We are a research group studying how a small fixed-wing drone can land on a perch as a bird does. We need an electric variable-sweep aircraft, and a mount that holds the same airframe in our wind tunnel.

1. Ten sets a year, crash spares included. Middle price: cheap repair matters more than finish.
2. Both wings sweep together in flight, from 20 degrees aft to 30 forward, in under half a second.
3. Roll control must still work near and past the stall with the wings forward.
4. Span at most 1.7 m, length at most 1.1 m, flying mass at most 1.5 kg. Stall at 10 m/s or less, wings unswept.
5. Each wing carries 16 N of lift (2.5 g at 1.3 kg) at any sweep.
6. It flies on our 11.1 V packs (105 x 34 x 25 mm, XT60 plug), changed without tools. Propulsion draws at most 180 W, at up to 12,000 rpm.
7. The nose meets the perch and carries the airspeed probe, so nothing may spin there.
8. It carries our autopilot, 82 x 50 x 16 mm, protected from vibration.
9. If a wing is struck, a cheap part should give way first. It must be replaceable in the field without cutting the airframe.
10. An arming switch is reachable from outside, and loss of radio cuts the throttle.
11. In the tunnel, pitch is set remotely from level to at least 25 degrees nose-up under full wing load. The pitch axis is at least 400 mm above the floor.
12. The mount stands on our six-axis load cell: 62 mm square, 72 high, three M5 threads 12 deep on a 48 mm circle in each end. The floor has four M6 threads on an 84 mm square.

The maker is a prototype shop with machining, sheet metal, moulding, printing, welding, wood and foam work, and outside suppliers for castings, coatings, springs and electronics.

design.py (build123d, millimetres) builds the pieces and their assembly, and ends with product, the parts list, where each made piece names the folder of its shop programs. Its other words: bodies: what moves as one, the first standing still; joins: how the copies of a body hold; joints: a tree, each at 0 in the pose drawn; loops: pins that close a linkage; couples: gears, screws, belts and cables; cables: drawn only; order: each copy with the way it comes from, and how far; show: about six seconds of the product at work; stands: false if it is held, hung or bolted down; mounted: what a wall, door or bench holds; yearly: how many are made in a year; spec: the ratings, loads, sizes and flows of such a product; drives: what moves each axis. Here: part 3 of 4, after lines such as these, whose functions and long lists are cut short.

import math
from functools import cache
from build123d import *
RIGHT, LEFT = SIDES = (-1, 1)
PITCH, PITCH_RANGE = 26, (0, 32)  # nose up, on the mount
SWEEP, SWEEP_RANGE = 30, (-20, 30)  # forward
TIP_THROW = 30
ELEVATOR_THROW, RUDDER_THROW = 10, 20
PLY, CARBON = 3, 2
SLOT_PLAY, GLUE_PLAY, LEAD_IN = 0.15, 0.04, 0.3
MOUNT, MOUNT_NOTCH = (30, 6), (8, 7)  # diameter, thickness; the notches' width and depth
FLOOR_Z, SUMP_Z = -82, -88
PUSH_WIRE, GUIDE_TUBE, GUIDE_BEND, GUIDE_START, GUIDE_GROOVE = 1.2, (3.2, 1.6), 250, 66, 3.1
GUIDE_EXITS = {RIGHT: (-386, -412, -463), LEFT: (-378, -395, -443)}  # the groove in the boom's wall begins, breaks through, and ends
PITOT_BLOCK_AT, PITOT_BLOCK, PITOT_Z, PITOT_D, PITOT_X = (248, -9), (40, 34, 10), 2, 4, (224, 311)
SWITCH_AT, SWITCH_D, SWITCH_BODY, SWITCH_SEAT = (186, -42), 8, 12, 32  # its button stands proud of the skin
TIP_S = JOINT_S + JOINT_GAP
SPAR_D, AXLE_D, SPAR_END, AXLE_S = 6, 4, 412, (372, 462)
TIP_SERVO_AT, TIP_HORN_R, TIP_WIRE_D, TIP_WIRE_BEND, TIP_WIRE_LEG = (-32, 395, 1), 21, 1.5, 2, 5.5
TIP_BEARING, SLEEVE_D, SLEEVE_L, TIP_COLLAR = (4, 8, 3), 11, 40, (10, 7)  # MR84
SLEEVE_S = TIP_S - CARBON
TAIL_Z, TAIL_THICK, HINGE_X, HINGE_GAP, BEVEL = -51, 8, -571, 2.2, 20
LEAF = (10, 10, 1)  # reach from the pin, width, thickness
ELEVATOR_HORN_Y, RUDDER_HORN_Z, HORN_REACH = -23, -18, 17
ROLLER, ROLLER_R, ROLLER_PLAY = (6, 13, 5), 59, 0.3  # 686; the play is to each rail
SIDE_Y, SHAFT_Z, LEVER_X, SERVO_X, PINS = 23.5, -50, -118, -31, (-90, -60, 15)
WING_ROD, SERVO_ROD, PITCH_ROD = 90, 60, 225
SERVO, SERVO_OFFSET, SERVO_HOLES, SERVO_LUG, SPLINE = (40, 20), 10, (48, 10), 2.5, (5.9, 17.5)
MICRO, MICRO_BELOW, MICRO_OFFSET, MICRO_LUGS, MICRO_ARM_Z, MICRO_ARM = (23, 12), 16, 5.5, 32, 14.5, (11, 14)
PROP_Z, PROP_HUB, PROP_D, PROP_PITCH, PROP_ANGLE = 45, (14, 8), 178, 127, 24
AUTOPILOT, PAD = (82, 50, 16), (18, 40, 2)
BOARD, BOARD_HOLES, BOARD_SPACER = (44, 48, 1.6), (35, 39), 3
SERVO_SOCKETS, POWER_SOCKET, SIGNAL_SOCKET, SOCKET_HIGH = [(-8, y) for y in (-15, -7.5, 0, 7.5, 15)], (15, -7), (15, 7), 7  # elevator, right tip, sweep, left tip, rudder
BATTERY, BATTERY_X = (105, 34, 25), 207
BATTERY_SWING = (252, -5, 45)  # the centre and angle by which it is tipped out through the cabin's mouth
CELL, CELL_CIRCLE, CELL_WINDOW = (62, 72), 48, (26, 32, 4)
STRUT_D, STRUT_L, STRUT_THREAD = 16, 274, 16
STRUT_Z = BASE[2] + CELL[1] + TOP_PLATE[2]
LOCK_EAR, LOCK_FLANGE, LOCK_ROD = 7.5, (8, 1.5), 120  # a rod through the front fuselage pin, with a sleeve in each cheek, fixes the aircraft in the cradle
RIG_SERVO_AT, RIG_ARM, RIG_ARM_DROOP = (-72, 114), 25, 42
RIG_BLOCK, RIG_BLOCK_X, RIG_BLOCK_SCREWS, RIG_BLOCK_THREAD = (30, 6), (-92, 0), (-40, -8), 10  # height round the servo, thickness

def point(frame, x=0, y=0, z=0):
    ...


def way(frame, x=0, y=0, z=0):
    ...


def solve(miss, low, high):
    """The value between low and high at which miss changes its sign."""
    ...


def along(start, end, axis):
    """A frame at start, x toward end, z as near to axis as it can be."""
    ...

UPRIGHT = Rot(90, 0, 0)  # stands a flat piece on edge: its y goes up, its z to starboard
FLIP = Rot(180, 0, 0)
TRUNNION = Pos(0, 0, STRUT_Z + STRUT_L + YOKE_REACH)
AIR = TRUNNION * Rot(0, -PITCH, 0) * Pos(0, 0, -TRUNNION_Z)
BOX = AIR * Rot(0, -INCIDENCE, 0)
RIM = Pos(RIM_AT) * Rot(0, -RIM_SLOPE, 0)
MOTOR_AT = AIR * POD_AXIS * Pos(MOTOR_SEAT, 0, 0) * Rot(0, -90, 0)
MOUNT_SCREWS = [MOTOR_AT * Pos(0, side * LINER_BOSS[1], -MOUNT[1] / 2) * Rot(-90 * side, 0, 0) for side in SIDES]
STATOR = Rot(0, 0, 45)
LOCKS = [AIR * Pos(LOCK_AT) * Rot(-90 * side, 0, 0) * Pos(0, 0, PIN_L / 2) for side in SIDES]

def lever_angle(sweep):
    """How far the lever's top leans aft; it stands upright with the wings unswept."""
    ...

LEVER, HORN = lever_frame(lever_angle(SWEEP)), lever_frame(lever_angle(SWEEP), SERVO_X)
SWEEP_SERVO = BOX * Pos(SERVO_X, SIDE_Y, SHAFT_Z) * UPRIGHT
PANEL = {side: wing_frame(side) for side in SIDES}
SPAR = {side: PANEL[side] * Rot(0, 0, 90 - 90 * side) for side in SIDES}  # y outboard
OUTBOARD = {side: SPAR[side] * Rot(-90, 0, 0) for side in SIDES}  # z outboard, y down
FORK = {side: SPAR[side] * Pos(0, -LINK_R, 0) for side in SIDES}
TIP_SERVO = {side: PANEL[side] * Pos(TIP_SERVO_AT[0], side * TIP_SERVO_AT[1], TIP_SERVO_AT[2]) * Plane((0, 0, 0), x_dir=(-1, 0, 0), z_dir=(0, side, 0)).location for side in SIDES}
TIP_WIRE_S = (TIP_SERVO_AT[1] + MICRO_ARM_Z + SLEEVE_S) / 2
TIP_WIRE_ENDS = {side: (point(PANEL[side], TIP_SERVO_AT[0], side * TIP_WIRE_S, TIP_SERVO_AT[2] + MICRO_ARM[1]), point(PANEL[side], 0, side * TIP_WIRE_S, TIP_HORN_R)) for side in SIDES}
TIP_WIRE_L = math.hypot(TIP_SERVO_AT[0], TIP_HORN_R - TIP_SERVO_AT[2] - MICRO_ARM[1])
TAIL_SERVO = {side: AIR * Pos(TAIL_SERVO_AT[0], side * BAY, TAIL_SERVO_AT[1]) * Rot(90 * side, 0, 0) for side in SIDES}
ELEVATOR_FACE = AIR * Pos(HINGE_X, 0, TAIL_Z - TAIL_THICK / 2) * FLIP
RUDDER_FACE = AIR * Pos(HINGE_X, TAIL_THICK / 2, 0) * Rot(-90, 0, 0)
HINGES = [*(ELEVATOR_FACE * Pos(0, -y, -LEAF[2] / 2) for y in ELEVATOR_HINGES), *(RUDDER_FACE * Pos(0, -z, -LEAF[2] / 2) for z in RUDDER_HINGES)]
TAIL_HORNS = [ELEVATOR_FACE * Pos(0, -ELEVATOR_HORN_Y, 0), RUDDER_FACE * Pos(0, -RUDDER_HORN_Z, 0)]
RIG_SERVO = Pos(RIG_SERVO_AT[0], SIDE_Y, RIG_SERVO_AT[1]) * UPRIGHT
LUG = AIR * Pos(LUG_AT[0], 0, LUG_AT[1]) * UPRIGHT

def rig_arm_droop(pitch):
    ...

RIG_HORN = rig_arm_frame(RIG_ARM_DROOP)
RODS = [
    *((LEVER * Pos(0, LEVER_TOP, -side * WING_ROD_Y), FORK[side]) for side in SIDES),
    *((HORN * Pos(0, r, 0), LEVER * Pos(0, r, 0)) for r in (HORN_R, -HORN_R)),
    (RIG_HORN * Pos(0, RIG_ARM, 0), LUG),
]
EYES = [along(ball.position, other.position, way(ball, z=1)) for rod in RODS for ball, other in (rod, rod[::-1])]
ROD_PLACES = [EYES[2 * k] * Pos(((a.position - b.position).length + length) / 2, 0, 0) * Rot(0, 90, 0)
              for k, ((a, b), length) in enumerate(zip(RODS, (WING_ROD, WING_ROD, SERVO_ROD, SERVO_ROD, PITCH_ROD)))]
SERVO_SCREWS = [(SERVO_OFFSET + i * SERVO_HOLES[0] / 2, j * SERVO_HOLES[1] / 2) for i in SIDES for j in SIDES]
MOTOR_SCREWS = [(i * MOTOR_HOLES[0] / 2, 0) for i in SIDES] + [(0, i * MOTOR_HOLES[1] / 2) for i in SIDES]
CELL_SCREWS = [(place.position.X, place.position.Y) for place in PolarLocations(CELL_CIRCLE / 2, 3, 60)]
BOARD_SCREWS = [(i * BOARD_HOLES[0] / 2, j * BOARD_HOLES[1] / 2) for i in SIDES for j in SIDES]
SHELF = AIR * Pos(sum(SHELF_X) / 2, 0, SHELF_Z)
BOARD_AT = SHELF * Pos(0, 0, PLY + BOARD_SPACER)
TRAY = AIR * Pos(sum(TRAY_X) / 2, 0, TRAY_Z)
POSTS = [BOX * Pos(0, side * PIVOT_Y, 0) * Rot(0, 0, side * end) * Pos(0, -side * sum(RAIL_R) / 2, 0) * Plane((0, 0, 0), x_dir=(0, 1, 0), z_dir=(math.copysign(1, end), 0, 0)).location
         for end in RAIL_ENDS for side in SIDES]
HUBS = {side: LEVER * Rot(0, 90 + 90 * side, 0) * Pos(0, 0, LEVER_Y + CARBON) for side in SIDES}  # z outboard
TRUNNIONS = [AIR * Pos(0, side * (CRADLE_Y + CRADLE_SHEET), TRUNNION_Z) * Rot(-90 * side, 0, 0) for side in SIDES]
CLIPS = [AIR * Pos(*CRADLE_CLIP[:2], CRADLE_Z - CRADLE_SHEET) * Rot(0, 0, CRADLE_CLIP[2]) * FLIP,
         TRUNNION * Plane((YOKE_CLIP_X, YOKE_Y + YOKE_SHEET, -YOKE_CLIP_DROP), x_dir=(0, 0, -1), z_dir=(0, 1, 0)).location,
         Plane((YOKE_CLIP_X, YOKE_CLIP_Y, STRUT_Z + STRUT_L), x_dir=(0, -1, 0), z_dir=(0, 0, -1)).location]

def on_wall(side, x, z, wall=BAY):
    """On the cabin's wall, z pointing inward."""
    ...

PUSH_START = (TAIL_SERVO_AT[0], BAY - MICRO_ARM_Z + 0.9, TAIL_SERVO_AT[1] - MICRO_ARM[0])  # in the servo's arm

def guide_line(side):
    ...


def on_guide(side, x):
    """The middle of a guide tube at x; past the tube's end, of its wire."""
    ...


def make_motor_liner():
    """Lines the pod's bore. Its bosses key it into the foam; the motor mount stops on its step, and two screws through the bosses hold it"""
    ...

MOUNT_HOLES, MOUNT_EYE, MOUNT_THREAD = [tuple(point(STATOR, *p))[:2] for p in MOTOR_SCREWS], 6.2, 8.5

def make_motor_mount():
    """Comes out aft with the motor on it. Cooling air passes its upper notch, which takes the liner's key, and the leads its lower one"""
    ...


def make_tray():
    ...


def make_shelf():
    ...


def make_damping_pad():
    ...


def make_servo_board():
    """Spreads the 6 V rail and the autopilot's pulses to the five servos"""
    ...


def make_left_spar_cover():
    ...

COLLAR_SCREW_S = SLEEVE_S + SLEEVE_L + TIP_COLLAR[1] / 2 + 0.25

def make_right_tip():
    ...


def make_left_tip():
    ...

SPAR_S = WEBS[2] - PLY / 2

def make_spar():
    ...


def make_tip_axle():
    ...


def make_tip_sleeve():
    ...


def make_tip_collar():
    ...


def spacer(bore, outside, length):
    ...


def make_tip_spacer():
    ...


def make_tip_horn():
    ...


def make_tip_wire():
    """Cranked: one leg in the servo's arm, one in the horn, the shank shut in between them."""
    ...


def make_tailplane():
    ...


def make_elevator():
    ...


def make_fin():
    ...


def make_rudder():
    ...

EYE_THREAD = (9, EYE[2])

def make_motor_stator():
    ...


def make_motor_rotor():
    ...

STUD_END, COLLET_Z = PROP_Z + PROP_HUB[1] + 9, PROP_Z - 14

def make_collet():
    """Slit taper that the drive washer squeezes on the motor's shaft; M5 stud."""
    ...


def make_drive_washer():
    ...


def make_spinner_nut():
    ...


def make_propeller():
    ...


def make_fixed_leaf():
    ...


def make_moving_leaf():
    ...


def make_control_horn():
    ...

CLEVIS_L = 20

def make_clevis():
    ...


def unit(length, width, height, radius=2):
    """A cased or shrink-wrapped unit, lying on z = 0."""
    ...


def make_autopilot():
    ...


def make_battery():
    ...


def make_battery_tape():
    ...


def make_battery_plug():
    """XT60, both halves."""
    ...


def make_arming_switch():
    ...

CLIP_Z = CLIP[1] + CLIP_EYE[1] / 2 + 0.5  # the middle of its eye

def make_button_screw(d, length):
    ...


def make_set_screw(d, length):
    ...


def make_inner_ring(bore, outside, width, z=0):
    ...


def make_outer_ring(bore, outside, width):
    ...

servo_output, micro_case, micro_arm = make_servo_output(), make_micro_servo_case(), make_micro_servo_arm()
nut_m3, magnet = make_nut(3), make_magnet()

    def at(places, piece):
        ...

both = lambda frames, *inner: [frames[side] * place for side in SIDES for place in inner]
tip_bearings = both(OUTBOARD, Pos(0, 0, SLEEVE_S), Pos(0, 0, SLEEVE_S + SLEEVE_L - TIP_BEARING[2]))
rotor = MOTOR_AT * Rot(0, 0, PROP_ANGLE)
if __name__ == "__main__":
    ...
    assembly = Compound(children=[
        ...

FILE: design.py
        PANEL[LEFT] * make_left_spar_cover(),  # Left spar cover-1
        PANEL[RIGHT] * make_right_tip(),  # Right tip-1
        PANEL[LEFT] * make_left_tip(),  # Left tip-1
        *at(both(OUTBOARD, Pos(0, 0, SPAR_S)), make_spar()),  # Spar
        *at(both(OUTBOARD, Pos(0, 0, AXLE_S[0])), make_tip_axle()),  # Tip axle
        *at(both(OUTBOARD, Pos(0, 0, SPAR_END)), make_tip_spacer()),  # Tip spacer
        *at(both(OUTBOARD, Pos(0, 0, SLEEVE_S)), make_tip_sleeve()),  # Tip sleeve
        *at(tip_bearings, make_inner_ring(*TIP_BEARING)),  # Tip bearing inner ring
        *at(tip_bearings, make_outer_ring(*TIP_BEARING)),  # Tip bearing outer ring
        *at(both(OUTBOARD, Pos(0, 0, SLEEVE_S + SLEEVE_L)), make_tip_collar()),  # Tip collar
        *at(both(SPAR, Pos(0, COLLAR_SCREW_S, -(AXLE_D - GLUE_PLAY) / 2 - 3) * FLIP), make_set_screw(3, 3)),  # Collar screw, thread lock
        *at(both(OUTBOARD, Pos(0, 0, SLEEVE_S) * Rot(0, 0, 180)), make_tip_horn()),  # Tip horn
        *at([along(*TIP_WIRE_ENDS[side], way(SPAR[side], y=1)) for side in SIDES], make_tip_wire()),  # Tip wire
        # tip servos, right and left; micro servos for elevator and rudder
        *at(TIP_SERVO.values(), micro_case),  # Tip servo case
        *at([TIP_SERVO[side] * Rot(0, 0, 90 - 90 * side) for side in SIDES], micro_arm),  # Tip servo arm
        *at(TAIL_SERVO.values(), micro_case),  # Micro servo case
        *at([TAIL_SERVO[side] * Rot(0, 0, 90 + 90 * side) for side in SIDES], micro_arm),  # Micro servo arm
        # tail
        AIR * Pos(0, 0, TAIL_Z) * make_tailplane(),  # Tailplane-1
        AIR * Pos(0, 0, TAIL_Z) * make_elevator(),  # Elevator-1
        AIR * UPRIGHT * make_fin(),  # Fin-1
        AIR * UPRIGHT * make_rudder(),  # Rudder-1
        *at(HINGES, make_fixed_leaf()),  # Fixed hinge leaf
        *at([hinge * Rot(0, 0, 180) for hinge in HINGES], make_moving_leaf()),  # Moving hinge leaf

        *at(TAIL_HORNS, make_control_horn()),  # Control horn
        *at([horn * Pos(0, 0, HORN_REACH) for horn in TAIL_HORNS], make_clevis()),  # Clevis
        # motor and propeller
        MOTOR_AT * make_motor_liner(),  # Motor liner-1
        MOTOR_AT * Pos(0, 0, -MOUNT[1]) * make_motor_mount(),  # Motor mount-1
        *at(MOUNT_SCREWS, make_button_screw(3, 12)),  # Mount screw, thread lock
        MOTOR_AT * STATOR * make_motor_stator(),  # Motor stator-1
        rotor * make_motor_rotor(),  # Motor rotor-1
        *at([MOTOR_AT * Pos(*p, -MOUNT[1]) * FLIP for p in MOUNT_HOLES], make_button_screw(3, 10)),  # Motor screw, thread lock
        rotor * make_collet(),  # Collet-1
        rotor * make_drive_washer(),  # Drive washer-1
        rotor * Pos(0, 0, PROP_Z + PROP_HUB[1] / 2) * make_propeller(),  # Propeller-1
        rotor * Pos(0, 0, PROP_Z + PROP_HUB[1]) * make_spinner_nut(),  # Spinner nut-1
        # cabin
        TRAY * make_tray(),  # Tray-1
        *at([TRAY * Pos(x, 0, PLY) for x in (-29, 29)], make_damping_pad()),  # Damping pad
        TRAY * Pos(0, 0, PLY + PAD[2]) * make_autopilot(),  # Autopilot-1
        SHELF * make_shelf(),  # Shelf-1
        BOARD_AT * make_servo_board(),  # Servo board-1
        *at([SHELF * Pos(*p, PLY) for p in BOARD_SCREWS], spacer(3.2, 6, BOARD_SPACER)),  # Board spacer
        *at([BOARD_AT * Pos(*p, BOARD[2]) for p in BOARD_SCREWS], make_button_screw(3, 10)),  # Board screw, thread lock
        *at([SHELF * Pos(*p) * FLIP for p in BOARD_SCREWS], nut_m3),  # Board nut
        AIR * Pos(BATTERY_X, 0, FLOOR_Z) * make_battery_tape(),  # Battery tape-1
        AIR * Pos(BATTERY_X, 0, FLOOR_Z + 1.5) * make_battery(),  # Battery-1
        AIR * Pos(52, 0, FLOOR_Z) * unit(45, 24, 8),  # Speed controller-1
        AIR * Pos(57, 0, 27) * FLIP * unit(28, 28, 8),  # Satellite receiver-1
        AIR * Pos(280, 18, -58) * UPRIGHT * unit(22, 17, 10),  # Airspeed sensor-1
        AIR * Pos(114, -18, FLOOR_Z) * unit(35, 16, 8),  # Regulator-1
        on_wall(LEFT, 136, -63) * unit(25, 20, 8),  # Power module-1
        on_wall(LEFT, 166, -52) * unit(20, 14, 8),  # Fuse-1
        on_wall(LEFT, 158, -34) * make_battery_plug(),  # Battery plug-1
        on_wall(LEFT, *SWITCH_AT, SWITCH_SEAT) * make_arming_switch(),  # Arming switch-1
        on_wall(RIGHT, 156, -40) * unit(40, 22, 8),  # Receiver-1
        on_wall(RIGHT, 156, -68) * unit(45, 20, 8),  # Telemetry radio-1
    ])


# ---------------------------------------------------------------- product
def xyz(vector):
    return [round(v, 5) for v in vector]


def spot(frame, *p):
    return xyz(point(frame, *p))


def toward(frame, *v):
    return xyz(way(frame, *v))


def copies(name, *numbers):
    return [f"{name}-{n}" for n in numbers or (1,)]


def many(name, count):
    return copies(name, *range(1, count + 1))


def pair(name, n):
    """The two copies of side n: 1 right, 2 left."""
    return copies(name, 2 * n - 1, 2 * n)


def thread(d, z0, z1, at=(0, 0), male=False):
    return {"male": male, "d": d, "pitch": {2.5: 0.45, 3: 0.5, 4: 0.7, 5: 0.8, 6: 1}[d], "from": [*at, z0], "to": [*at, z1]}


def edge_thread(x, y, z, depth):
    """M3, along y into a plate's edge."""
    return {**thread(3, 0, 0), "from": [x, y, z], "to": [x, y + depth, z]}


def made(material, finish, *names):
    return {name: {"folder": name.lower().replace(" ", "_"), "material": material, "finish": finish} for name in names}


def standard(catalogue, *names):
    return {name: {"bought": catalogue} for name in names}


def bought(name, finish, material, grams, threads=None):
    return {"bought": name, "finish": finish, "material": material, "grams": grams, **({"threads": threads} if threads else {})}


def put(names, frame=Location(), direction=(0, 0, 1), travel=30):
    return {"put": names if isinstance(names, list) else [names], "from": toward(frame, *direction), "travel": travel}


def group(name, first, *steps):
    return {"group": name, "steps": [{"put": first if isinstance(first, list) else [first]}, *steps]}


def cable(d, finish, *stops):
    """stops: (body, frame, point, point, ...), in the order that the cable passes them."""
    run = [(body, point(frame, *p)) for body, frame, *points in stops for p in points]
    heading = lambda k: ((run[k][1] - run[max(k - 1, 0)][1]).normalized() if k else Vector()) + ((run[k + 1][1] - run[k][1]).normalized() if k + 1 < len(run) else Vector())
    return {"d": d, "finish": finish, "through": [[body, xyz(p), xyz(heading(k).normalized())] for k, (body, p) in enumerate(run)]}


def lead(d, finishes, *stops):
    """Cores that lie side by side round the way through the stops."""
    cores, across = [cable(d, finish, *stops) for finish in finishes], Vector(0.3, 0.9, 0.2)
    for k, (_, middle, heading) in enumerate(list(cores[0]["through"])):
        frame = along(Vector(middle), Vector(middle) + Vector(heading), across)
        across = way(frame, z=1)
        for n, core in enumerate(cores):
            core["through"][k] = [core["through"][k][0], spot(frame * Rot(360 * n / len(cores), 0, 0), 0, 0, d / 2 / math.sin(math.pi / len(cores))), heading]
    return cores


FORE, AFT, PORT, STARBOARD, UP, DOWN = (1, 0, 0), (-1, 0, 0), (0, 1, 0), (0, -1, 0), (0, 0, 1), (0, 0, -1)
HANDS = [(RIGHT, 1, "right"), (LEFT, 2, "left")]
WHITE, BLACK, STEEL, ALU, STRONG_ALU = "#f3f1e7 plastic", "#17181a plastic", "stainless steel 304", "aluminium 6061-T6", "aluminium 7075-T6"
BIG_SERVOS = {"Sweep": "low-profile digital servo 40 x 20, 6 V 3 A, 2.4 N m, 0.14 s/60 deg, metal gears, potentiometer, with grommets",
              "Rig": "digital servo 40 x 20, 7.4 V 3.5 A, 3.5 N m, 0.15 s/60 deg, steel gears, potentiometer, with grommets"}
MICRO_SERVO = "micro servo 23 x 12, 6 V 0.7 A, 0.24 N m, 0.1 s/60 deg, metal gears, potentiometer"
TIP_SERVO_UNIT = "coreless micro servo 23 x 12, 6 V 1.4 A, 0.5 N m, 0.1 s/60 deg, steel gears, potentiometer"
OUTRUNNER = "brushless outrunner motor 2620, 1300 rpm/V, 11.1 V 16 A 170 W, sensorless"
BALL_LINK, ADAPTER, PINNED_HINGE = "ball link M3", "propeller adapter, collet 3.17 to M5", "pinned nylon hinge 20 x 10"

pieces = {
    **made("foam", WHITE, "Right fuselage half", "Left fuselage half", "Hatch", "Right wing", "Left wing", "Right spar cover", "Left spar cover",
           "Right tip", "Left tip", "Tailplane", "Elevator", "Fin", "Rudder", "Pitot block"),
    **made("foam", "#9a9a94 plastic", "Saddle", "Damping pad"),
    **made("plywood", "plywood", "Rail frame", "Rail", "Rail packer", "Post", "Front cap", "Rear cap", "Right side plate", "Left side plate", "Front tie", "Spar box plate",
           "End web", "Pivot web", "Root shear web", "Pivot shear web", "Shear web", "Fork disc", "Fork cheek", "Canopy frame", "Canopy key", "Tray", "Shelf"),
    **made("phenolic laminate", BLACK, "Lever plate", "Tip horn", "Pivot tube", "Lever shaft", "Lashing bush"),
    **made(STRONG_ALU, "black anodised", "Wingbox plate"),
    **made(ALU, ALU, "Base plate", "Top plate", "Strut", "Servo block", "Lever spacer", "Middle spacer", "Tip sleeve", "Tip collar", "Motor mount", "Pitch tube"),
    **made("aluminium 5052-H32", ALU, "Yoke", "Cradle"),
    **made("brass C360", "brass C360", "Trunnion bush", "Locking sleeve", "Tip spacer"),
    **made("galvanised steel DX51D", "zinc steel", "Canopy catch"),
    **made(STEEL, STEEL, "Tip wire"),
    **made("PETG", "clear", "Canopy"),
    **made("PA12", BLACK, "Lever hub"),
    **made("PA12", WHITE, "Motor liner"),
    **made("FR4", "green", "Servo board"),
    **standard("ISO10642 M5x16", "Cell screw"), **standard("ISO10642 M6x20", "Strut screw, thread lock"), **standard("ISO10642 M3x16", "Block screw"),
    **standard("ISO4762 M6x16", "Yoke screw, thread lock"), **standard("ISO4762 M3x16", "Ball screw, thread lock"), **standard("ISO4762 M3x18", "Fork screw, thread lock"),
    **standard("ISO4762 M2.5x10", "Servo screw, thread lock"), **standard("ISO4762 M2x8", "Hub screw, thread lock"), **standard("ISO4026 M3x3", "Collar screw, thread lock"),
    **standard("ISO7380 M4x14", "Trunnion screw, thread lock"), **standard("ISO7380 M3x30", "Lever screw, thread lock"),
    **standard("ISO7380 M3x10", "Board screw, thread lock", "Motor screw, thread lock"), **standard("ISO7380 M3x6", "Horn screw, thread lock"),
    **standard("ISO7380 M3x12", "Mount screw, thread lock"), **standard("ISO2338 2.5x10", "Strut dowel"), **standard(f"ROD M4x{LOCK_ROD}", "Locking rod"),
    **standard("ISO4032 M3", "Lever nut", "Ball nut", "Fork nut", "Board nut"), **standard("ISO4032 M2.5", "Servo nut"),
    **standard("ISO4032 M2", "Hub nut"), **standard("ISO4032 M4", "Trunnion nut", "Locking nut"),
    **standard("ISO7040 M5", "Pivot nut"),  # run up until the wing has no end play, then a twelfth of a turn more
    **standard("ISO7380 M5x55", "Pivot screw, thread lock"),
    **standard(f"ROD M3x{WING_ROD}", "Wing rod"), **standard(f"ROD M3x{SERVO_ROD}", "Servo rod"), **standard(f"ROD M3x{PITCH_ROD}", "Pitch rod"),
    **standard("MAGNET 6x3", "Canopy magnet", "Hatch magnet"), **standard("BEARING 686", "Roller inner ring", "Roller outer ring"),
    "Spar": bought("pultruded carbon tube 6 x 4, 404.5 long", BLACK, "carbon fibre", 9.8),
    "Fuselage pin": bought("carbon tube 6 x 4.2, arrow shaft stock, 80 long", BLACK, "carbon fibre", 1.8),
    "Root rod": bought("pultruded carbon rod 6, 64.5 long", BLACK, "carbon fibre", 2.8),
    "Tip axle": bought("pultruded carbon rod 4, 90 long", BLACK, "carbon fibre", 1.7),
    **{f"{surface} guide tube": {**bought("nylon guide tube 3.2 x 1.6 for push wire", WHITE, "PA6", 3.5), "flexible": True} for surface in ("Elevator", "Rudder")},
    "Pivot ring": bought("shim washer DIN 988, 10 x 16 x 1", STEEL, STEEL, 1),
    "Pivot washer": bought("wide washer 5.3 x 15 x 1.5", STEEL, STEEL, 1.8),
    "Trunnion washer": bought("wide washer 4.3 x 15 x 1.5", STEEL, STEEL, 1.9),
    "Board spacer": bought("nylon spacer 3.2 x 6 x 3", WHITE, "PA6", 0.1),
    "Thrust bearing race": bought("thrust ball bearing F10-18M, 10 x 18 x 5.5", STEEL, "bearing steel 100Cr6", 3.2),
    "Thrust bearing washer": bought("thrust ball bearing F10-18M, 10 x 18 x 5.5", STEEL, "bearing steel 100Cr6", 2),
    "Lever bearing inner ring": bought("flanged ball bearing MF106, 6 x 10 x 3", STEEL, "bearing steel 100Cr6", 0.3),
    "Lever bearing outer ring": bought("flanged ball bearing MF106, 6 x 10 x 3", STEEL, "bearing steel 100Cr6", 0.6),
    "Tip bearing inner ring": bought("ball bearing MR84, 4 x 8 x 3", STEEL, "bearing steel 100Cr6", 0.2),
    "Tip bearing outer ring": bought("ball bearing MR84, 4 x 8 x 3", STEEL, "bearing steel 100Cr6", 0.4),
    # The eyes' nylon thread is undersize and locks on the rod.
    "Link eye": bought(BALL_LINK, BLACK, "PA6-GF30", 1, [{"male": False, "d": 3, "pitch": 0.5, "from": [EYE_THREAD[0], 0, 0], "to": [EYE_THREAD[1], 0, 0]}]),
    "Link ball": bought(BALL_LINK, STEEL, STEEL, 1.2),
    **{f"{use} servo case": bought(name, "#232326 plastic", "PA6-GF30", grams) for (use, name), grams in zip(BIG_SERVOS.items(), (56, 66))},
    **{f"{use} servo output": bought(name, STEEL, "steel C45", 2, [thread(3, SPLINE[1] - 8, SPLINE[1])]) for use, name in BIG_SERVOS.items()},
    "Sweep horn": bought("double servo horn, 25-tooth spline, 2 x 25, with nut pockets", BLACK, "PA6-GF30", 2),
    "Rig arm": bought("servo arm, 25-tooth spline, 25", "#4a4238 paint", ALU, 3),
    "Tip servo case": bought(TIP_SERVO_UNIT, "#77797c plastic", "ABS", 19),
    "Tip servo arm": bought(TIP_SERVO_UNIT, WHITE, "PA6", 1),
    "Micro servo case": bought(MICRO_SERVO, "#77797c plastic", "ABS", 11),
    "Micro servo arm": bought(MICRO_SERVO, WHITE, "PA6", 1),
    "Motor stator": bought(OUTRUNNER, "#b9bcc0 paint", ALU, 28, [thread(3, 0, 5, at=(x, -y)) for x, y in MOTOR_SCREWS]),
    "Motor rotor": bought(OUTRUNNER, "#2c2d30 paint", "steel C45", 22),
    # Seen from behind the propeller turns anticlockwise, so its drag tightens the right-hand nut.
    "Collet": bought(ADAPTER, ALU, ALU, 2, [thread(5, PROP_Z + PROP_HUB[1] - 2, STUD_END, male=True)]),
    "Drive washer": bought(ADAPTER, ALU, ALU, 2),
    "Spinner nut": bought("spinner nut M5", ALU, ALU, 4, [thread(5, 0, 11)]),
    "Propeller": bought("pusher propeller 7 x 5 in", "#9b9d94 plastic", "PA6-GF30", 8),
    "Fixed hinge leaf": bought(PINNED_HINGE, WHITE, "PA6", 0.15),
    "Moving hinge leaf": bought(PINNED_HINGE, WHITE, "PA6", 0.12),
    "Control horn": bought("nylon control horn 17", WHITE, "PA6", 0.4),
    "Clevis": bought("nylon clevis for 1.2 wire", WHITE, "PA6", 0.4),
    "Pitot tube": bought("pitot-static tube 4 x 87", "#d9d9d4 paint", ALU, 3),
    "Airspeed sensor": bought("differential pressure sensor module, 5 V, I2C", BLACK, "ABS", 4),
    "Autopilot": bought("autopilot 82 x 50 x 16, 5 V 2 W, with gyros, accelerometers, compass, barometer and memory card", BLACK, "ABS", 38),
    "Satellite receiver": bought("satellite receiver module, 5 V", "#d8c9a3 plastic", "ABS", 12),
    "Receiver": bought("radio control receiver 2.4 GHz, 5 V", "#d98a1f plastic", "ABS", 9),
    "Telemetry radio": bought("telemetry radio 433 MHz 100 mW, 5 V", "#3b3e44 plastic", "ABS", 12),
    "Speed controller": bought("brushless speed controller 11.1 V 20 A, with low-voltage cut-off", "#b5251d plastic", "PVC", 22),
    "Regulator": bought("switching regulator 11.1 V to 6 V 8 A", "#1f5fb0 plastic", "PVC", 16),
    "Power module": bought("power module 11.1 V 60 A, current sensor, 5 V 2 A out", BLACK, "PVC", 14),
    "Fuse": bought("in-line holder with mini blade fuse 32 V 25 A", BLACK, "PA6", 8),
    "Battery plug": bought("XT60 plug and socket 60 A", "#e8c21a plastic", "PA6", 7),
    "Battery": bought("lithium polymer battery 3S 11.1 V 2.2 Ah 25C, with balance lead", "#2a56a8 plastic", "PVC", 185),
    "Battery tape": bought("self-adhesive hook-and-loop tape 25 x 70", BLACK, "fabric", 1),
    "Arming switch": bought("arming push switch with lamp, 8 mm", "#b5251d plastic", "ABS", 2),
    "Load cell": bought("six-axis load cell 62 x 62 x 72, with bayonet plug", "#5b5040 paint", ALU, 700,
                        [thread(5, z0, z1, at=p) for z0, z1 in ((0, 12), (CELL[1] - 12, CELL[1])) for p in CELL_SCREWS]),
    "Lead clip": bought("self-adhesive nylon cable clip 10 x 10", WHITE, "PA6", 0.2),
    "Front lashing": bought("lashing cord 1.4", "#3a3528 plastic", "fabric", 0.5),
    "Rear lashing": bought("lashing cord 1.4", "#3a3528 plastic", "fabric", 0.5),
}
pieces["Strut"]["threads"] = [thread(6, 0, STRUT_THREAD), thread(6, STRUT_L - STRUT_THREAD, STRUT_L)]
pieces["Motor mount"]["threads"] = [edge_thread(0, side * MOUNT[0] / 2, MOUNT[1] / 2, -side * MOUNT_THREAD) for side in SIDES]
pieces["Servo block"]["threads"] = [*(edge_thread(x - RIG_SERVO_AT[0], STRUT_Z - RIG_SERVO_AT[1], RIG_BLOCK[1] / 2, RIG_BLOCK_THREAD) for x in RIG_BLOCK_SCREWS),
                                    *(thread(2.5, 0, RIG_BLOCK[1], at=p) for p in SERVO_SCREWS)]

bodies = {
    "mount": ["Base plate-1"],
    "rig arm": ["Rig servo output-1", "Rig arm-1", "Horn screw, thread lock-2", "Link ball-9", "Ball screw, thread lock-3", "Ball nut-3"],
    "pitch rod": ["Pitch rod-1", "Pitch tube-1", *pair("Link eye", 5)],
    "fuselage": [
        *(f"{name}-1" for name in (
            "Cradle", "Front lashing", "Rear lashing", "Right fuselage half", "Left fuselage half", "Hatch", "Canopy", "Canopy frame", "Canopy key", "Pitot block", "Pitot tube",
            "Front cap", "Rear cap", "Right side plate", "Left side plate", "Front tie", "Sweep servo case", "Tailplane", "Fin", "Motor liner", "Motor mount", "Motor stator", "Tray",
            "Locking rod", "Lead clip", "Elevator guide tube", "Rudder guide tube",
            "Autopilot", "Shelf", "Servo board", "Battery tape", "Battery", "Speed controller", "Satellite receiver", "Airspeed sensor", "Regulator",
            "Power module", "Fuse", "Battery plug", "Arming switch", "Receiver", "Telemetry radio")),
        *(copy for name, count in {
            "Trunnion bush": 2, "Trunnion washer": 2, "Trunnion screw, thread lock": 2, "Trunnion nut": 2, "Saddle": 2, "Canopy catch": 4, "Canopy magnet": 4, "Hatch magnet": 4, "Wingbox plate": 2,
            "Rail frame": 4, "Rail": 4, "Rail packer": 4, "Post": 4, "Fuselage pin": 3, "Pivot tube": 2, "Pivot ring": 4, "Pivot washer": 4, "Pivot screw, thread lock": 2, "Pivot nut": 2, "Thrust bearing washer": 4,
            "Servo screw, thread lock": 4, "Servo nut": 4, "Lever bearing outer ring": 2, "Fixed hinge leaf": 6, "Motor screw, thread lock": 4, "Damping pad": 2, "Board spacer": 4,
            "Board screw, thread lock": 4, "Board nut": 4, "Locking sleeve": 2, "Locking nut": 2, "Lashing bush": 2, "Mount screw, thread lock": 2, "Micro servo case": 2}.items() for copy in many(name, count)),
        "Link ball-10", "Ball screw, thread lock-4", "Ball nut-4"],
    "sweep horn": ["Sweep servo output-1", "Sweep horn-1", "Horn screw, thread lock-1", *copies("Link ball", 5, 7), *many("Ball screw, thread lock", 2), *many("Ball nut", 2)],
    "upper servo rod": ["Servo rod-1", *pair("Link eye", 3)],
    "lower servo rod": ["Servo rod-2", *pair("Link eye", 4)],
    "lever": ["Lever shaft-1", "Middle spacer-1", *many("Lever plate", 2), *many("Lever hub", 2), *many("Hub screw, thread lock", 4), *many("Hub nut", 4), *many("Lever spacer", 4),
              *many("Lever bearing inner ring", 2), *many("Lever screw, thread lock", 3), *many("Lever nut", 3), *copies("Link ball", 1, 3, 6, 8)],
    "elevator servo arm": ["Micro servo arm-1"],
    "rudder servo arm": ["Micro servo arm-2"],
    "elevator": ["Elevator-1", *many("Moving hinge leaf", 4), "Control horn-1", "Clevis-1"],
    "rudder": ["Rudder-1", *copies("Moving hinge leaf", 5, 6), "Control horn-2", "Clevis-2"],
    "propeller": ["Motor rotor-1", "Collet-1", "Drive washer-1", "Propeller-1", "Spinner nut-1"],
}
for side, n, hand in HANDS:
    bodies[f"{hand} wing"] = [
        f"{hand.title()} wing-1", f"{hand.title()} spar cover-1", f"Link ball-{2 * n}",
        *(f"{name}-{n}" for name in ("Root rod", "Roller inner ring", "Fork screw, thread lock", "Fork nut", "Spar", "Tip axle", "Tip spacer", "Tip collar", "Collar screw, thread lock",
                                     "Tip servo case", "Root shear web", "Pivot shear web")),
        *(copy for name in ("Spar box plate", "End web", "Pivot web", "Shear web", "Fork disc", "Fork cheek", "Thrust bearing race", "Tip bearing inner ring") for copy in pair(name, n))]
    bodies[f"{hand} wing rod"] = [f"Wing rod-{n}", *pair("Link eye", n)]
    bodies[f"{hand} roller"] = [f"Roller outer ring-{n}"]
    bodies[f"{hand} tip servo arm"] = [f"Tip servo arm-{n}"]
    bodies[f"{hand} tip wire"] = [f"Tip wire-{n}"]
    bodies[f"{hand} tip"] = [f"{hand.title()} tip-1", f"Tip sleeve-{n}", f"Tip horn-{n}", *pair("Tip bearing outer ring", n)]


def joined(how, *chains):
    """Each chain is a copy and the copies that it is joined to."""
    return [[first, other, how] for first, *others in chains for other in others]


joins = [
    *joined("glue", ("Battery-1", "Battery tape-1"), ("Autopilot-1", *many("Damping pad", 2)), ("Left fuselage half-1", "Power module-1", "Fuse-1", "Airspeed sensor-1"),
            ("Right fuselage half-1", "Regulator-1", "Receiver-1", "Telemetry radio-1"),
            *((f"{hand.title()} fuselage half-1", "Speed controller-1", "Satellite receiver-1") for _, _, hand in HANDS)),
    *joined("glue", ("Left fuselage half-1", "Battery plug-1")),
    *joined("glue",
            ("Left fuselage half-1", "Right fuselage half-1", *copies("Canopy catch", 2, 4), "Micro servo case-2", "Arming switch-1", "Left side plate-1", "Rudder guide tube-1", "Lashing bush-2"),
            ("Right fuselage half-1", *copies("Canopy catch", 1, 3), "Micro servo case-1", *many("Hatch magnet", 2), "Right side plate-1", "Elevator guide tube-1", "Lashing bush-1"),
            *((f"{hand.title()} fuselage half-1", *many("Fuselage pin", 3), "Tailplane-1", "Fin-1", "Motor liner-1", "Tray-1", "Pitot block-1", "Battery tape-1") for _, _, hand in HANDS),
            ("Hatch-1", *copies("Hatch magnet", 3, 4)), ("Canopy frame-1", "Canopy-1", "Canopy key-1", *many("Canopy magnet", 4)), ("Pitot block-1", "Pitot tube-1"),
            ("Tray-1", *many("Damping pad", 2)), ("Cradle-1", *many("Saddle", 2), "Lead clip-1"), ("Yoke-1", *copies("Lead clip", 2, 3)), ("Pitch rod-1", "Pitch tube-1"),
            ("Rail frame-1", "Wingbox plate-1", "Rail frame-2", "Right side plate-1", "Left side plate-1"), ("Rail frame-2", *pair("Rail packer", 1), "Right side plate-1", "Left side plate-1"),
            ("Rail frame-3", *pair("Rail packer", 2)), ("Rail frame-4", "Rail frame-3", "Wingbox plate-2", "Front cap-1", "Rear cap-1"),
            *zip(many("Rail", 4), many("Rail packer", 4)), *((f"Post-{n}", *copies(layer, 2 - n % 2, 4 - n % 2)) for n in range(1, 5) for layer in ("Rail", "Rail packer")),
            *((f"{hand.title()} side plate-1", "Front tie-1", "Wingbox plate-1", f"Lever bearing outer ring-{n}", *many("Fuselage pin", 3)) for _, n, hand in HANDS),
            ("Lever shaft-1", *many("Lever hub", 2), *many("Lever bearing inner ring", 2)),
            ("Tailplane-1", "Fin-1", *many("Fixed hinge leaf", 4)), ("Fin-1", *copies("Fixed hinge leaf", 5, 6)),
            ("Elevator-1", *many("Moving hinge leaf", 4), "Control horn-1"), ("Rudder-1", *copies("Moving hinge leaf", 5, 6), "Control horn-2")),
    *joined("magnet", *((f"Canopy magnet-{n}", f"Canopy catch-{n}") for n in (1, 2, 3, 4)), *((f"Hatch magnet-{n}", f"Hatch magnet-{n + 2}") for n in (1, 2))),
    *joined("tie", *((f"{end} lashing-1", "Cradle-1", "Right fuselage half-1", "Left fuselage half-1") for end in ("Front", "Rear"))),
    *joined("press", ("Strut-1", *many("Strut dowel", 4)), ("Sweep horn-1", *many("Ball nut", 2))),
    *joined("snap", *((f"Clevis-{n}", f"Control horn-{n}") for n in (1, 2)), ("Shelf-1", "Right fuselage half-1", "Left fuselage half-1")),
    *joined("clamp", ("Collet-1", "Motor rotor-1")),
]
for side, n, hand in HANDS:
    joins += joined(
        "glue", *((plate, *pair("End web", n), *pair("Pivot web", n), *pair("Shear web", n), f"Root shear web-{n}", f"Pivot shear web-{n}") for plate in pair("Spar box plate", n)),
        (f"Root rod-{n}", f"End web-{2 * n - 1}", f"Pivot web-{2 * n - 1}", f"Roller inner ring-{n}", *pair("Fork disc", n)),
        *((cheek, *pair("Fork disc", n)) for cheek in pair("Fork cheek", n)),
        (f"Spar-{n}", f"End web-{2 * n}", f"Pivot web-{2 * n}", f"Tip axle-{n}"), (f"Tip axle-{n}", f"Tip spacer-{n}"),
        (f"{hand.title()} wing-1", f"Spar-{n}", f"{hand.title()} spar cover-1", f"Tip servo case-{n}", *pair("Spar box plate", n)),
        (f"Tip sleeve-{n}", f"{hand.title()} tip-1", f"Tip horn-{n}", *pair("Tip bearing outer ring", n)), (f"Tip horn-{n}", f"{hand.title()} tip-1"))


def hinge(name, on, moves, frame, axis=UP, travel=None, kind="hinge"):
    return {"name": name, "type": kind, "on": on, "moves": moves, "at": spot(frame), "axis": toward(frame, *axis), **({"range": [round(v, 2) for v in travel]} if travel else {})}


def loop(first, second, frame, kind="hinge"):
    return {"between": [first, second], "type": kind, "at": spot(frame), "axis": toward(frame, *UP)}


def tip_servo_angle(throw):
    """How far the servo's arm leans aft when the tip's nose is up by throw."""
    reach = lambda radius, angle: Vector(-radius * math.sin(math.radians(angle)), radius * math.cos(math.radians(angle)))
    return solve(lambda angle: (reach(TIP_HORN_R, throw) - reach(MICRO_ARM[1], angle) - Vector(TIP_SERVO_AT[0], TIP_SERVO_AT[2])).length - TIP_WIRE_L, -70, 70)


TAIL_RATIO = MICRO_ARM[0] / (HORN_REACH + LEAF[2] / 2)
joints = [
    hinge("mount pitch", "mount", "fuselage", TRUNNION, STARBOARD, [pitch - PITCH for pitch in PITCH_RANGE]),
    hinge("rig servo", "mount", "rig arm", RIG_HORN, travel=[rig_arm_droop(pitch) - RIG_ARM_DROOP for pitch in PITCH_RANGE]),
    hinge("pitch rod", "rig arm", "pitch rod", RODS[4][0]),
    hinge("sweep servo", "fuselage", "sweep horn", HORN, travel=[lever_angle(sweep) - lever_angle(SWEEP) for sweep in SWEEP_RANGE]),
    hinge("upper servo rod", "sweep horn", "upper servo rod", RODS[2][0]),
    hinge("lower servo rod", "sweep horn", "lower servo rod", RODS[3][0]),
    hinge("lever", "fuselage", "lever", LEVER),
    hinge("elevator servo", "fuselage", "elevator servo arm", TAIL_SERVO[RIGHT], travel=[i * ELEVATOR_THROW / TAIL_RATIO for i in SIDES]),
    hinge("rudder servo", "fuselage", "rudder servo arm", TAIL_SERVO[LEFT], travel=[i * RUDDER_THROW / TAIL_RATIO for i in SIDES]),
    hinge("elevator", "fuselage", "elevator", HINGES[0], STARBOARD, [-ELEVATOR_THROW, ELEVATOR_THROW]),
    hinge("rudder", "fuselage", "rudder", HINGES[-1], PORT, [-RUDDER_THROW, RUDDER_THROW]),
    hinge("propeller", "fuselage", "propeller", MOTOR_AT),
]
loops = [loop("pitch rod", "fuselage", LUG), loop("upper servo rod", "lever", RODS[2][1]), loop("lower servo rod", "lever", RODS[3][1])]
for side, n, hand in HANDS:
    joints += [
        hinge(f"{hand} wing sweep", "fuselage", f"{hand} wing", PANEL[side], (0, 0, -side), [sweep - SWEEP for sweep in SWEEP_RANGE]),
        hinge(f"{hand} wing rod", "lever", f"{hand} wing rod", RODS[n - 1][0], kind="ball"),
        hinge(f"{hand} roller", f"{hand} wing", f"{hand} roller", OUTBOARD[side] * Pos(0, 0, -ROLLER_R - ROLLER[2] / 2)),
        hinge(f"{hand} tip servo", f"{hand} wing", f"{hand} tip servo arm", TIP_SERVO[side], (0, 0, -side), [tip_servo_angle(i * TIP_THROW) for i in SIDES]),
        hinge(f"{hand} tip wire", f"{hand} tip servo arm", f"{hand} tip wire", along(*TIP_WIRE_ENDS[side], way(SPAR[side], y=1))),
        hinge(f"{hand} tip pitch", f"{hand} wing", f"{hand} tip", PANEL[side] * Pos(0, side * TIP_S, 0), STARBOARD, [-TIP_THROW, TIP_THROW]),
    ]
    loops += [loop(f"{hand} wing rod", f"{hand} wing", FORK[side], "ball"), loop(f"{hand} tip wire", f"{hand} tip", OUTBOARD[side] * Pos(0, -TIP_HORN_R, TIP_WIRE_S))]

# Peak is a servo's stall torque; rated, about 0.4 of it, is what it holds for long.
drives = [
    {"joint": "sweep servo", "by": ["Sweep servo case-1", "Sweep servo output-1"], "rated": 1.0, "peak": 2.4, "speed": 430},
    *({"joint": f"{hand} tip servo", "by": [f"Tip servo case-{n}", f"Tip servo arm-{n}"], "rated": 0.2, "peak": 0.5, "speed": 600} for _, n, hand in HANDS),
    *({"joint": f"{surface} servo", "by": [f"Micro servo case-{n}", f"Micro servo arm-{n}"], "rated": 0.1, "peak": 0.24, "speed": 600} for n, surface in enumerate(("elevator", "rudder"), 1)),
    {"joint": "propeller", "by": ["Motor stator-1", "Motor rotor-1"], "rated": 0.08, "peak": 0.11, "speed": 72000},
    {"joint": "rig servo", "by": ["Rig servo case-1", "Rig servo output-1"], "rated": 1.5, "peak": 3.5, "speed": 400},
]

order = [
    # the five rods
    *(group(f"rod {k}", rod, *[put("Pitch tube-1", ROD_PLACES[4], DOWN, PITCH_ROD)] * (rod == "Pitch rod-1"), *(put([f"Link eye-{n}", f"Link ball-{n}"], EYES[n - 1], AFT, 12) for n in (2 * k - 1, 2 * k)))
      for k, rod in enumerate([*many("Wing rod", 2), *many("Servo rod", 2), "Pitch rod-1"], 1)),
    *(group(f"{hand} lever", f"Lever plate-{n}", put(f"Lever hub-{n}", HUBS[side]), put(pair("Hub screw, thread lock", n), HUBS[side], DOWN, 10), put(pair("Hub nut", n), HUBS[side], UP, 8))
      for side, n, hand in HANDS),
    group("lever", "Lever shaft-1", *(put(f"@{hand} lever", HUBS[side]) for side, _, hand in HANDS)),
    group("sweep horn", "Sweep horn-1", put(many("Ball nut", 2), BOX, PORT, 6)),
    *(group(f"{hand} side", f"{hand.title()} side plate-1", put([f"Lever bearing inner ring-{n}", f"Lever bearing outer ring-{n}"], BOX, (0, -side, 0), 10),
            *([put(["Sweep servo case-1", "Sweep servo output-1"], SWEEP_SERVO), put(many("Servo screw, thread lock", 4), SWEEP_SERVO), put(many("Servo nut", 4), SWEEP_SERVO, DOWN),
               put("@sweep horn", SWEEP_SERVO), put("Horn screw, thread lock-1", SWEEP_SERVO)] if side == LEFT else [])) for side, n, hand in HANDS),
]
for side, n, hand in HANDS:
    low, high = 2 * n - 1, 2 * n
    order += [
        group(f"{hand} spar box", f"Spar box plate-{low}", put(pair("End web", n) + pair("Pivot web", n), BOX),
              *(put(web, BOX) for web in (f"Root shear web-{n}", f"Pivot shear web-{n}", *pair("Shear web", n))), put(f"Spar box plate-{high}", BOX),
              put(f"Root rod-{n}", OUTBOARD[side], DOWN, 50), put([f"Roller inner ring-{n}", f"Roller outer ring-{n}"], OUTBOARD[side], DOWN, 20),
              put([f"Thrust bearing race-{high}", f"Thrust bearing washer-{high}"], BOX), put([f"Thrust bearing race-{low}", f"Thrust bearing washer-{low}"], BOX, DOWN)),
        group(f"{hand} fork", f"Fork disc-{low}", put(f"Fork disc-{high}", OUTBOARD[side], DOWN), put(f"Fork cheek-{low}", BOX, DOWN), put(f"Fork cheek-{high}", BOX)),
        group(f"{hand} wing", f"{hand.title()} wing-1", put(f"Spar-{n}", BOX, DOWN), put(f"Tip axle-{n}", OUTBOARD[side], UP, 50),
              put([f"Tip servo case-{n}", f"Tip servo arm-{n}"], BOX), put(f"{hand.title()} spar cover-1", BOX, DOWN)),
        group(f"{hand} tip bearings", f"Tip sleeve-{n}", put(f"Tip horn-{n}", OUTBOARD[side], DOWN, 10),
              *(put([f"Tip bearing inner ring-{k}", f"Tip bearing outer ring-{k}"], OUTBOARD[side], end, 10) for k, end in ((low, DOWN), (high, UP)))),
    ]
order += [
    # The box grows on the side plates' tabs. The upper plate comes last, between the caps and over both pivot tubes, which set it in line with the lower.
    group("wingbox", "@left side", put("Front tie-1", BOX, STARBOARD), put("@lever", BOX, STARBOARD),
          put("@rod 3", BOX, UP, 60), put("@rod 4", BOX, DOWN), put(many("Ball screw, thread lock", 2), BOX, STARBOARD, 18),
          put(pair("Lever spacer", 1), BOX, AFT), put(pair("Lever spacer", 2), BOX, DOWN),
          put(copies("Lever screw, thread lock", 2, 3), BOX, STARBOARD, 32), put(copies("Lever nut", 2, 3), BOX, PORT, 5), put("@right side", BOX, STARBOARD, 80),
          *(put(f"Fuselage pin-{n}", BOX, STARBOARD, 80) for n in (1, 2, 3)),
          put("Wingbox plate-1", BOX), put("Rail frame-1", BOX), put("Rail frame-2", BOX), put(pair("Rail packer", 1), BOX), put(pair("Rail", 1), BOX),
          *(put(f"Post-{n}", POSTS[n - 1], UP, 8) for n in (1, 2)), *(put(f"{layer}-{n}", POSTS[1 - n % 2], DOWN, 5) for layer in ("Rail", "Rail packer") for n in (3, 4)),
          *(put(f"Post-{n}", POSTS[n - 1], UP, 8) for n in (3, 4)), put("Rail frame-3", BOX), put("Rail frame-4", BOX), put(["Front cap-1", "Rear cap-1"], BOX),
          *(step for side, n, hand in HANDS for step in (put(f"@{hand} spar box", OUTBOARD[side], UP, 100), put(f"Pivot tube-{n}", BOX, UP, 45))), put("Wingbox plate-2", BOX),
          *(step for side, n, hand in HANDS for step in (
              put(f"Pivot ring-{2 * n}", BOX), put(f"Pivot washer-{2 * n}", BOX), put(f"Pivot screw, thread lock-{n}", BOX, UP, 60),
              put(f"Pivot ring-{2 * n - 1}", BOX, DOWN), put(f"Pivot washer-{2 * n - 1}", BOX, DOWN), put(f"Pivot nut-{n}", BOX, DOWN),
              {"put": [f"@{hand} fork"], "path": [xyz(way(OUTBOARD[side], *DOWN) * 8), xyz(way(BOX, *AFT) * 25), xyz(way(BOX, *UP) * 40)]})),
          *(put(f"@rod {n}", FORK[side], (*tuple(point(FORK[side].inverse() * RODS[n - 1][0]))[:2], 0), 20) for side, n, _ in HANDS),
          put(many("Fork screw, thread lock", 2), BOX, UP, 25), put(many("Fork nut", 2), BOX, DOWN, 4),
          put("Middle spacer-1", BOX), put("Lever screw, thread lock-1", BOX, STARBOARD, 32), put("Lever nut-1", BOX, PORT, 8)),
    group("motor", "Motor mount-1", put(["Motor stator-1", "Motor rotor-1"], MOTOR_AT), put(many("Motor screw, thread lock", 4), MOTOR_AT, DOWN)),
    group("autopilot", "Tray-1", put(many("Damping pad", 2), AIR), put("Autopilot-1", AIR)),
    group("board", "Shelf-1", put(many("Board spacer", 4), AIR), put("Servo board-1", AIR), put(many("Board screw, thread lock", 4), AIR), put(many("Board nut", 4), AIR, DOWN)),
    group("right half", "Right fuselage half-1", put("Elevator guide tube-1", AIR, PORT), put(["Micro servo case-1", "Micro servo arm-1"], AIR, PORT, 50), put(["Receiver-1", "Telemetry radio-1", "Regulator-1"], AIR, PORT),
          put(copies("Canopy catch", 1, 3), AIR * RIM), put([*many("Hatch magnet", 2), "Lashing bush-1"], AIR, STARBOARD)),
    group("tailplane", "Tailplane-1", put("Elevator-1", AIR, AFT), put(many("Fixed hinge leaf", 4) + many("Moving hinge leaf", 4), ELEVATOR_FACE),
          put("Control horn-1", ELEVATOR_FACE), put("Clevis-1", ELEVATOR_FACE)),
    group("fin", "Fin-1", put("Rudder-1", AIR, AFT), put(copies("Fixed hinge leaf", 5, 6) + copies("Moving hinge leaf", 5, 6), RUDDER_FACE),
          put("Control horn-2", RUDDER_FACE), put("Clevis-2", RUDDER_FACE)),
    group("pitot", "Pitot block-1", put("Pitot tube-1", AIR, FORE, 50)),
    group("hatch", "Hatch-1", put(copies("Hatch magnet", 3, 4), AIR, PORT)),
    group("canopy", "Canopy frame-1", put([*many("Canopy magnet", 4), "Canopy key-1"], AIR * RIM, DOWN), put("Canopy-1", AIR * RIM)),
    group("aircraft", "Left fuselage half-1", put("Rudder guide tube-1", AIR, STARBOARD), put(["Micro servo case-2", "Micro servo arm-2"], AIR, STARBOARD, 50), put("Lashing bush-2", AIR, PORT),
          put(["Power module-1", "Fuse-1", "Battery plug-1", "Arming switch-1", "Airspeed sensor-1"], AIR, STARBOARD, 50), put(copies("Canopy catch", 2, 4), AIR * RIM),
          put("@wingbox", AIR, STARBOARD, 150), put("Motor liner-1", AIR, STARBOARD, 40), put(["Speed controller-1", "Satellite receiver-1", "Battery tape-1"], AIR, STARBOARD),
          put("@autopilot", AIR, STARBOARD, 60), put("@pitot", AIR, STARBOARD), put("@right half", AIR, STARBOARD, 150),
          {"put": ["@board"], "path": [xyz(way(AIR, *FORE) * 53), xyz(way(AIR * RIM, *UP) * 70)]},
          {"put": ["Battery-1"], "turn": {"at": spot(AIR, BATTERY_SWING[0], 0, BATTERY_SWING[1]), "axis": toward(AIR, *PORT), "angle": BATTERY_SWING[2]},
           "path": [xyz(way(AIR * Rot(0, BATTERY_SWING[2], 0), *AFT) * 36), xyz(way(AIR, *UP) * 90)]},
          put("@tailplane", AIR, AFT, 100), put("@fin", AIR),
          *(step for side, n, hand in HANDS for step in (
              put(f"@{hand} wing", OUTBOARD[side], UP, 80), put(f"Tip spacer-{n}", OUTBOARD[side], UP, 60), put(f"Tip wire-{n}", OUTBOARD[side], UP, 15),
              put(f"@{hand} tip bearings", OUTBOARD[side], UP, 60), put(f"Tip collar-{n}", OUTBOARD[side], UP, 15), put(f"Collar screw, thread lock-{n}", BOX, DOWN, 10),
              put(f"{hand.title()} tip-1", OUTBOARD[side], UP, 60))),
          put("@hatch", AIR, STARBOARD), put("@canopy", AIR * RIM),
          put("@motor", MOTOR_AT, UP, 40), *(put(f"Mount screw, thread lock-{n}", MOUNT_SCREWS[n - 1], UP, 15) for n in (1, 2)),
          put(["Collet-1", "Drive washer-1"], MOTOR_AT), put("Propeller-1", MOTOR_AT), put("Spinner nut-1", MOTOR_AT)),
    group("rig servo", "Servo block-1", put(["Rig servo case-1", "Rig servo output-1"], RIG_SERVO), put(copies("Servo screw, thread lock", 5, 6, 7, 8), RIG_SERVO)),
    group("dowelled strut", "Strut-1", put(pair("Strut dowel", 1), direction=DOWN), put(pair("Strut dowel", 2))),

    group("strut", "Top plate-1", put("@dowelled strut"), put("Strut screw, thread lock-1", direction=DOWN), put("@rig servo"), put(many("Block screw", 2), direction=DOWN)),
    group("balance", "Load cell-1", put("Base plate-1", direction=DOWN), put(many("Cell screw", 3), direction=DOWN)),
    group("cradle", "Cradle-1", put(many("Saddle", 2), AIR)),
    {"put": ["@balance"]}, put("@strut"), put(copies("Cell screw", 4, 5, 6)),
    put("Rig arm-1", RIG_SERVO, UP, 10), put("Horn screw, thread lock-2", RIG_SERVO, UP, 10), put("Yoke-1"), put("Yoke screw, thread lock-1"),
    *(put(f"Trunnion bush-{n}", TRUNNIONS[n - 1], DOWN, 10) for n in (1, 2)), put("@cradle", AIR, UP, 100),
    *(put(f"{name}-{n}", TRUNNIONS[n - 1], UP, 15) for name in ("Trunnion washer", "Trunnion screw, thread lock") for n in (1, 2)),
    *(put(f"Trunnion nut-{n}", TRUNNIONS[n - 1], DOWN, 8) for n in (1, 2)),
    put("@rod 5", direction=STARBOARD), put(copies("Ball screw, thread lock", 3, 4), direction=STARBOARD, travel=20), put(copies("Ball nut", 3, 4), direction=PORT, travel=8),
    put("@aircraft", AIR, UP, 120), *(put(f"Locking sleeve-{n}", LOCKS[n - 1], UP, 20) for n in (1, 2)), put("Locking rod-1", LOCKS[0], UP, LOCK_ROD),
    *(put(f"Locking nut-{n}", LOCKS[n - 1], UP, 10) for n in (1, 2)), {"put": ["Front lashing-1"], "in_place": "tied"}, {"put": ["Rear lashing-1"], "in_place": "tied"},
    *(put(f"Lead clip-{n}", clip, UP, 10) for n, clip in enumerate(CLIPS, 1)),
]

# Rails
#   11.1 V, 22 A peak: battery, XT60 plug (the main cut-off), 25 A fuse, power module; on to the speed controller (16 A), the motor and the regulator (4.5 A); all in 1.5 mm2 silicone wire, which the fuse protects.
#   6 V, 7.2 A peak: regulator, which limits at 8 A, to the servo board in 0.75 mm2; from there the sweep servo (3 A), two tip servos (1.4 A each) and two tail servos (0.7 A each); three-core leads.
#   5 V, 1 A: power module to the autopilot, which feeds receiver, telemetry radio, satellite receiver and airspeed sensor.
#   Against deep discharge the speed controller cuts the motor at low voltage, and the autopilot watches the pack through the power module.
# Signals
#   Five servo pulses go from the autopilot to the servo board on one six-core lead, the throttle pulse to the speed controller; three phase leads reach the motor, and part at bullet plugs when it is drawn out.
#   Each servo closes its loop on its own potentiometer. The arming switch holds every output off; losing the radio cuts the throttle.
# Tunnel
#   The rig servo (7.4 V, 3.5 A), the load cell and the aircraft's test lead are wired to the tunnel's cabinet, which is left out.
RED, DARK, ORANGE, GREY, PALE = "#b8231b plastic", "black rubber", "#c9701e plastic", "#8b8d90 plastic", "#d8d2b4 plastic"
POWER_WIRE, RAIL_WIRE, TWISTED_WIRE, SERVO_WIRE, SIGNAL_WIRE, HOSE = 2.8, 2, 1.6, 1.1, 0.8, 2.5
SERVO_CORES, SIGNAL_CORES, BUS_CORES = (RED, DARK, "#e2c21c plastic"), (RED, DARK, GREY), (RED, DARK, GREY, GREY)
WORLD = Location()


def cabin(*points):
    return ("fuselage", AIR, *points)


def socket(x, y):
    """Comes down from ahead into a socket of the servo board."""
    return ("fuselage", BOARD_AT, (x + 5, y, BOARD[2] + SOCKET_HIGH + 6.5), (x, y, BOARD[2] + SOCKET_HIGH + 1), (x, y, BOARD[2]))


def servo_socket(k):
    """Comes from aft, with a bight that lets the shelf slide out."""
    x, y = SERVO_SOCKETS[k]
    return ("fuselage", BOARD_AT, (x - 9, y, 19.5), (x, y, 22), (x + 16, y, 22), (x + 19.5, y, 19), (x + 16, y, 16), *socket(x, y)[2:])


def port(k, side):
    """Comes down from ahead into the k-th socket on the autopilot."""
    top = PLY + PAD[2] + AUTOPILOT[2]
    return ("fuselage", TRAY, (11 * k - 10, side * 15, top + 2.8), (11 * k - 14, side * 15, top - 1), (11 * k - 14, side * 15, top - 4))


def in_clip(k, body, side):
    """One core of the test lead, through the k-th clip."""
    return (body, CLIPS[k], (0, side * TWISTED_WIRE / 2, CLIP_Z))


def twisted(points, radius, turns, phase):
    """Points of one core of a twisted lead that runs through the given ones."""
    line = Edge.make_spline([Vector(p) for p in points])
    steps = [k / (4 * turns) for k in range(4 * turns + 1)]
    return [tuple(point(Plane(line @ t, x_dir=(line % t).cross(Vector(0, 1, 0)), z_dir=line % t).location * Rot(0, 0, phase + 360 * turns * t), x=radius)) for t in steps]


def push_wire(side, surface, horn):
    line, (x, y, z) = guide_line(side), PUSH_START
    inside = [["fuselage", spot(AIR, *(line @ (k / 24))), toward(AIR, *(line % (k / 24)))] for k in range(25)]
    wire = cable(PUSH_WIRE, STEEL, (f"{surface} servo arm", AIR, (x, side * y, z)), cabin(line @ 0, line @ 1, on_guide(side, GUIDE_EXITS[side][2])), (surface, horn, (CLEVIS_L, 0, HORN_REACH)))
    wire["through"][1:3] = inside
    return wire


cables = [
    # the steel push wires, in their guide tubes
    *(push_wire(side, surface, horn) for side, surface, horn in zip(SIDES, ("elevator", "rudder"), TAIL_HORNS)),
    # signals to the autopilot: power module, arming switch, receiver, telemetry, airspeed, satellites
    *lead(SIGNAL_WIRE, BUS_CORES, cabin((129, 24, -53), (129, 23.5, -40), (126, 17, -29)), port(4, LEFT)),
    *lead(SIGNAL_WIRE, SIGNAL_CORES, cabin((SWITCH_AT[0], SWITCH_SEAT - 5, SWITCH_AT[1]), (186, 24, -38), (183, 24, -28), (172, 23.5, -23.5), (146, 23.5, -23.5), (132, 18, -24), (120, 9, -27)), port(3, LEFT)),
    *lead(SIGNAL_WIRE, SIGNAL_CORES, cabin((136, -23, -36), (129, -20, -30), (124, -16, -27.5)), port(4, RIGHT)),
    *lead(SIGNAL_WIRE, BUS_CORES, cabin((133.5, -23, -62), (129, -22, -55), (129.5, -15, -40), (123, -9, -27.5)), port(3, RIGHT)),
    *lead(SIGNAL_WIRE, BUS_CORES, cabin((273, 8, -53), (266, 0, -49), (235, -14, -44), (199, -16, -38), (185, -23, -28), (172, -24, -26), (140, -22, -25), (124, -7, -24), (108, -6, -27)), port(2, RIGHT)),
    *lead(SIGNAL_WIRE, BUS_CORES, cabin((43, -9, 23), (37, -9, 19), (35, -9, 8), (35, -9, -17), (42, -9, -26.5), (60, -12, -27), (66, -14.5, -27.5), (69, -15, -31), (69, -15, -34))),  # behind the shelf, out of its way
    # pulses: to the speed controller and the servo board
    *lead(SIGNAL_WIRE, (ORANGE, DARK), cabin((48, -8, -39), (40, -8, -40), (36, -8, -48), (37, -8, -66), (42, -8, -74))),
    *lead(SIGNAL_WIRE, (*[ORANGE] * len(SERVO_SOCKETS), DARK), cabin((80, 15, -34), (80, 15, -30), (85, 14, -25), (100, 10, -22.5), (136, 8, -21), (144, 8, -14), (136, 8, -7), (100, 7, -1)), socket(*SIGNAL_SOCKET)),  # with a bight for the shelf's travel
    # sweep servo
    *lead(SERVO_WIRE, SERVO_CORES, ("fuselage", BOX, (-1, 38, SHAFT_Z), (1.5, 42, SHAFT_Z), (4, 47, -49), (12, 47.5, -44), (30, 47, -31), (43, 43, -20.5), (43, 33, -14)), cabin((41, 14, -2)), servo_socket(2)),
]
cables += [
    cable(POWER_WIRE, RED, cabin((170, 22.5, -38), (178, 20.3, -39), (183.5, 20.3, -44.5), (181.5, 21, -50.5), (176, 23, -52))),  # plug to fuse
    cable(POWER_WIRE, RED, cabin((156, 23, -52), (152, 23, -54), (148.5, 23, -57))),  # fuse to power module
    cable(POWER_WIRE, DARK, cabin((170, 22.5, -30), (180, 20.3, -32), (192, 20.3, -43), (188, 21.5, -58), (174, 23, -64), (148.5, 23, -67))),  # plug to power module
]
for (pole, finish), n in zip(((RIGHT, RED), (LEFT, DARK)), (0, 1)):
    cables += [
        cable(POWER_WIRE, finish, cabin((BATTERY_X - BATTERY[0] / 2, 6 - 6 * n, -62), (143, 6 - 6 * n, -58), (135 - 2 * n, 11 - 4 * n, -47 + 3 * n),
                                        (137 - 2 * n, 19 - n, -39.5 + 8 * n), (146, 22.5, -38 + 8 * n))),  # battery to plug
        cable(POWER_WIRE, finish, cabin((123.5, 23, -60 - 7 * n), (115, 20, -62 - 7 * n), (104, 10 - 4 * n, -69 - 5 * n), (92, 5 - 5 * n, -77), (74.5, 4 - 5 * n, -78))),  # power module to speed controller
        cable(POWER_WIRE, finish, cabin((134 + 5 * n, 23, -73), (136 + 5 * n, 17, -78.5), (139 + 4 * n, 2, -79), (138 + 4 * n, -11 - 3 * n, -78.5), (131.5, -15 - 5 * n, -78))),  # and to the regulator
        cable(RAIL_WIRE, finish, cabin((128, -16 + 3 * n, -74), (130.5, -10 + 3 * n, -56), (135, -5 + 3 * n, -37), (146, -5 + 3 * n, -20), (138, -6 + 3 * n, -7), (100, -9 + 4 * n, -1)),
              socket(POWER_SOCKET[0], POWER_SOCKET[1] + 2 * pole)),  # 6 V to the servo board, from ahead of the shelf's travel
        cable(HOSE, "clear", cabin((PITOT_X[0], 1.3 * pole, PITOT_Z), (216, 1.5 * pole, -4), (217, 1.5 * pole, -17), (225, 2 * pole, -35), (250, 11 + 2 * pole, -50), (269, 13 + 2 * pole, -53))),  # pitot and static hose
    ]
for y, finish, (down, across) in ((-3, RED, (12, -1.5)), (0, DARK, (9.6, 0)), (3, "#1f5fb0 plastic", (12, 1.5))):  # motor phases
    cables.append(cable(POWER_WIRE, finish, cabin((29.5, y, -78), (20, y, -69), (27, y, -56), (30, y, -30), (30, y, 15), (18, y, 27.5), (6, y, 27.5), (-70, y, 26), (-104, y, 38 - down)),
                        ("fuselage", MOTOR_AT, (-down, across, -MOUNT[1] - 6), (-down, across, 0))))
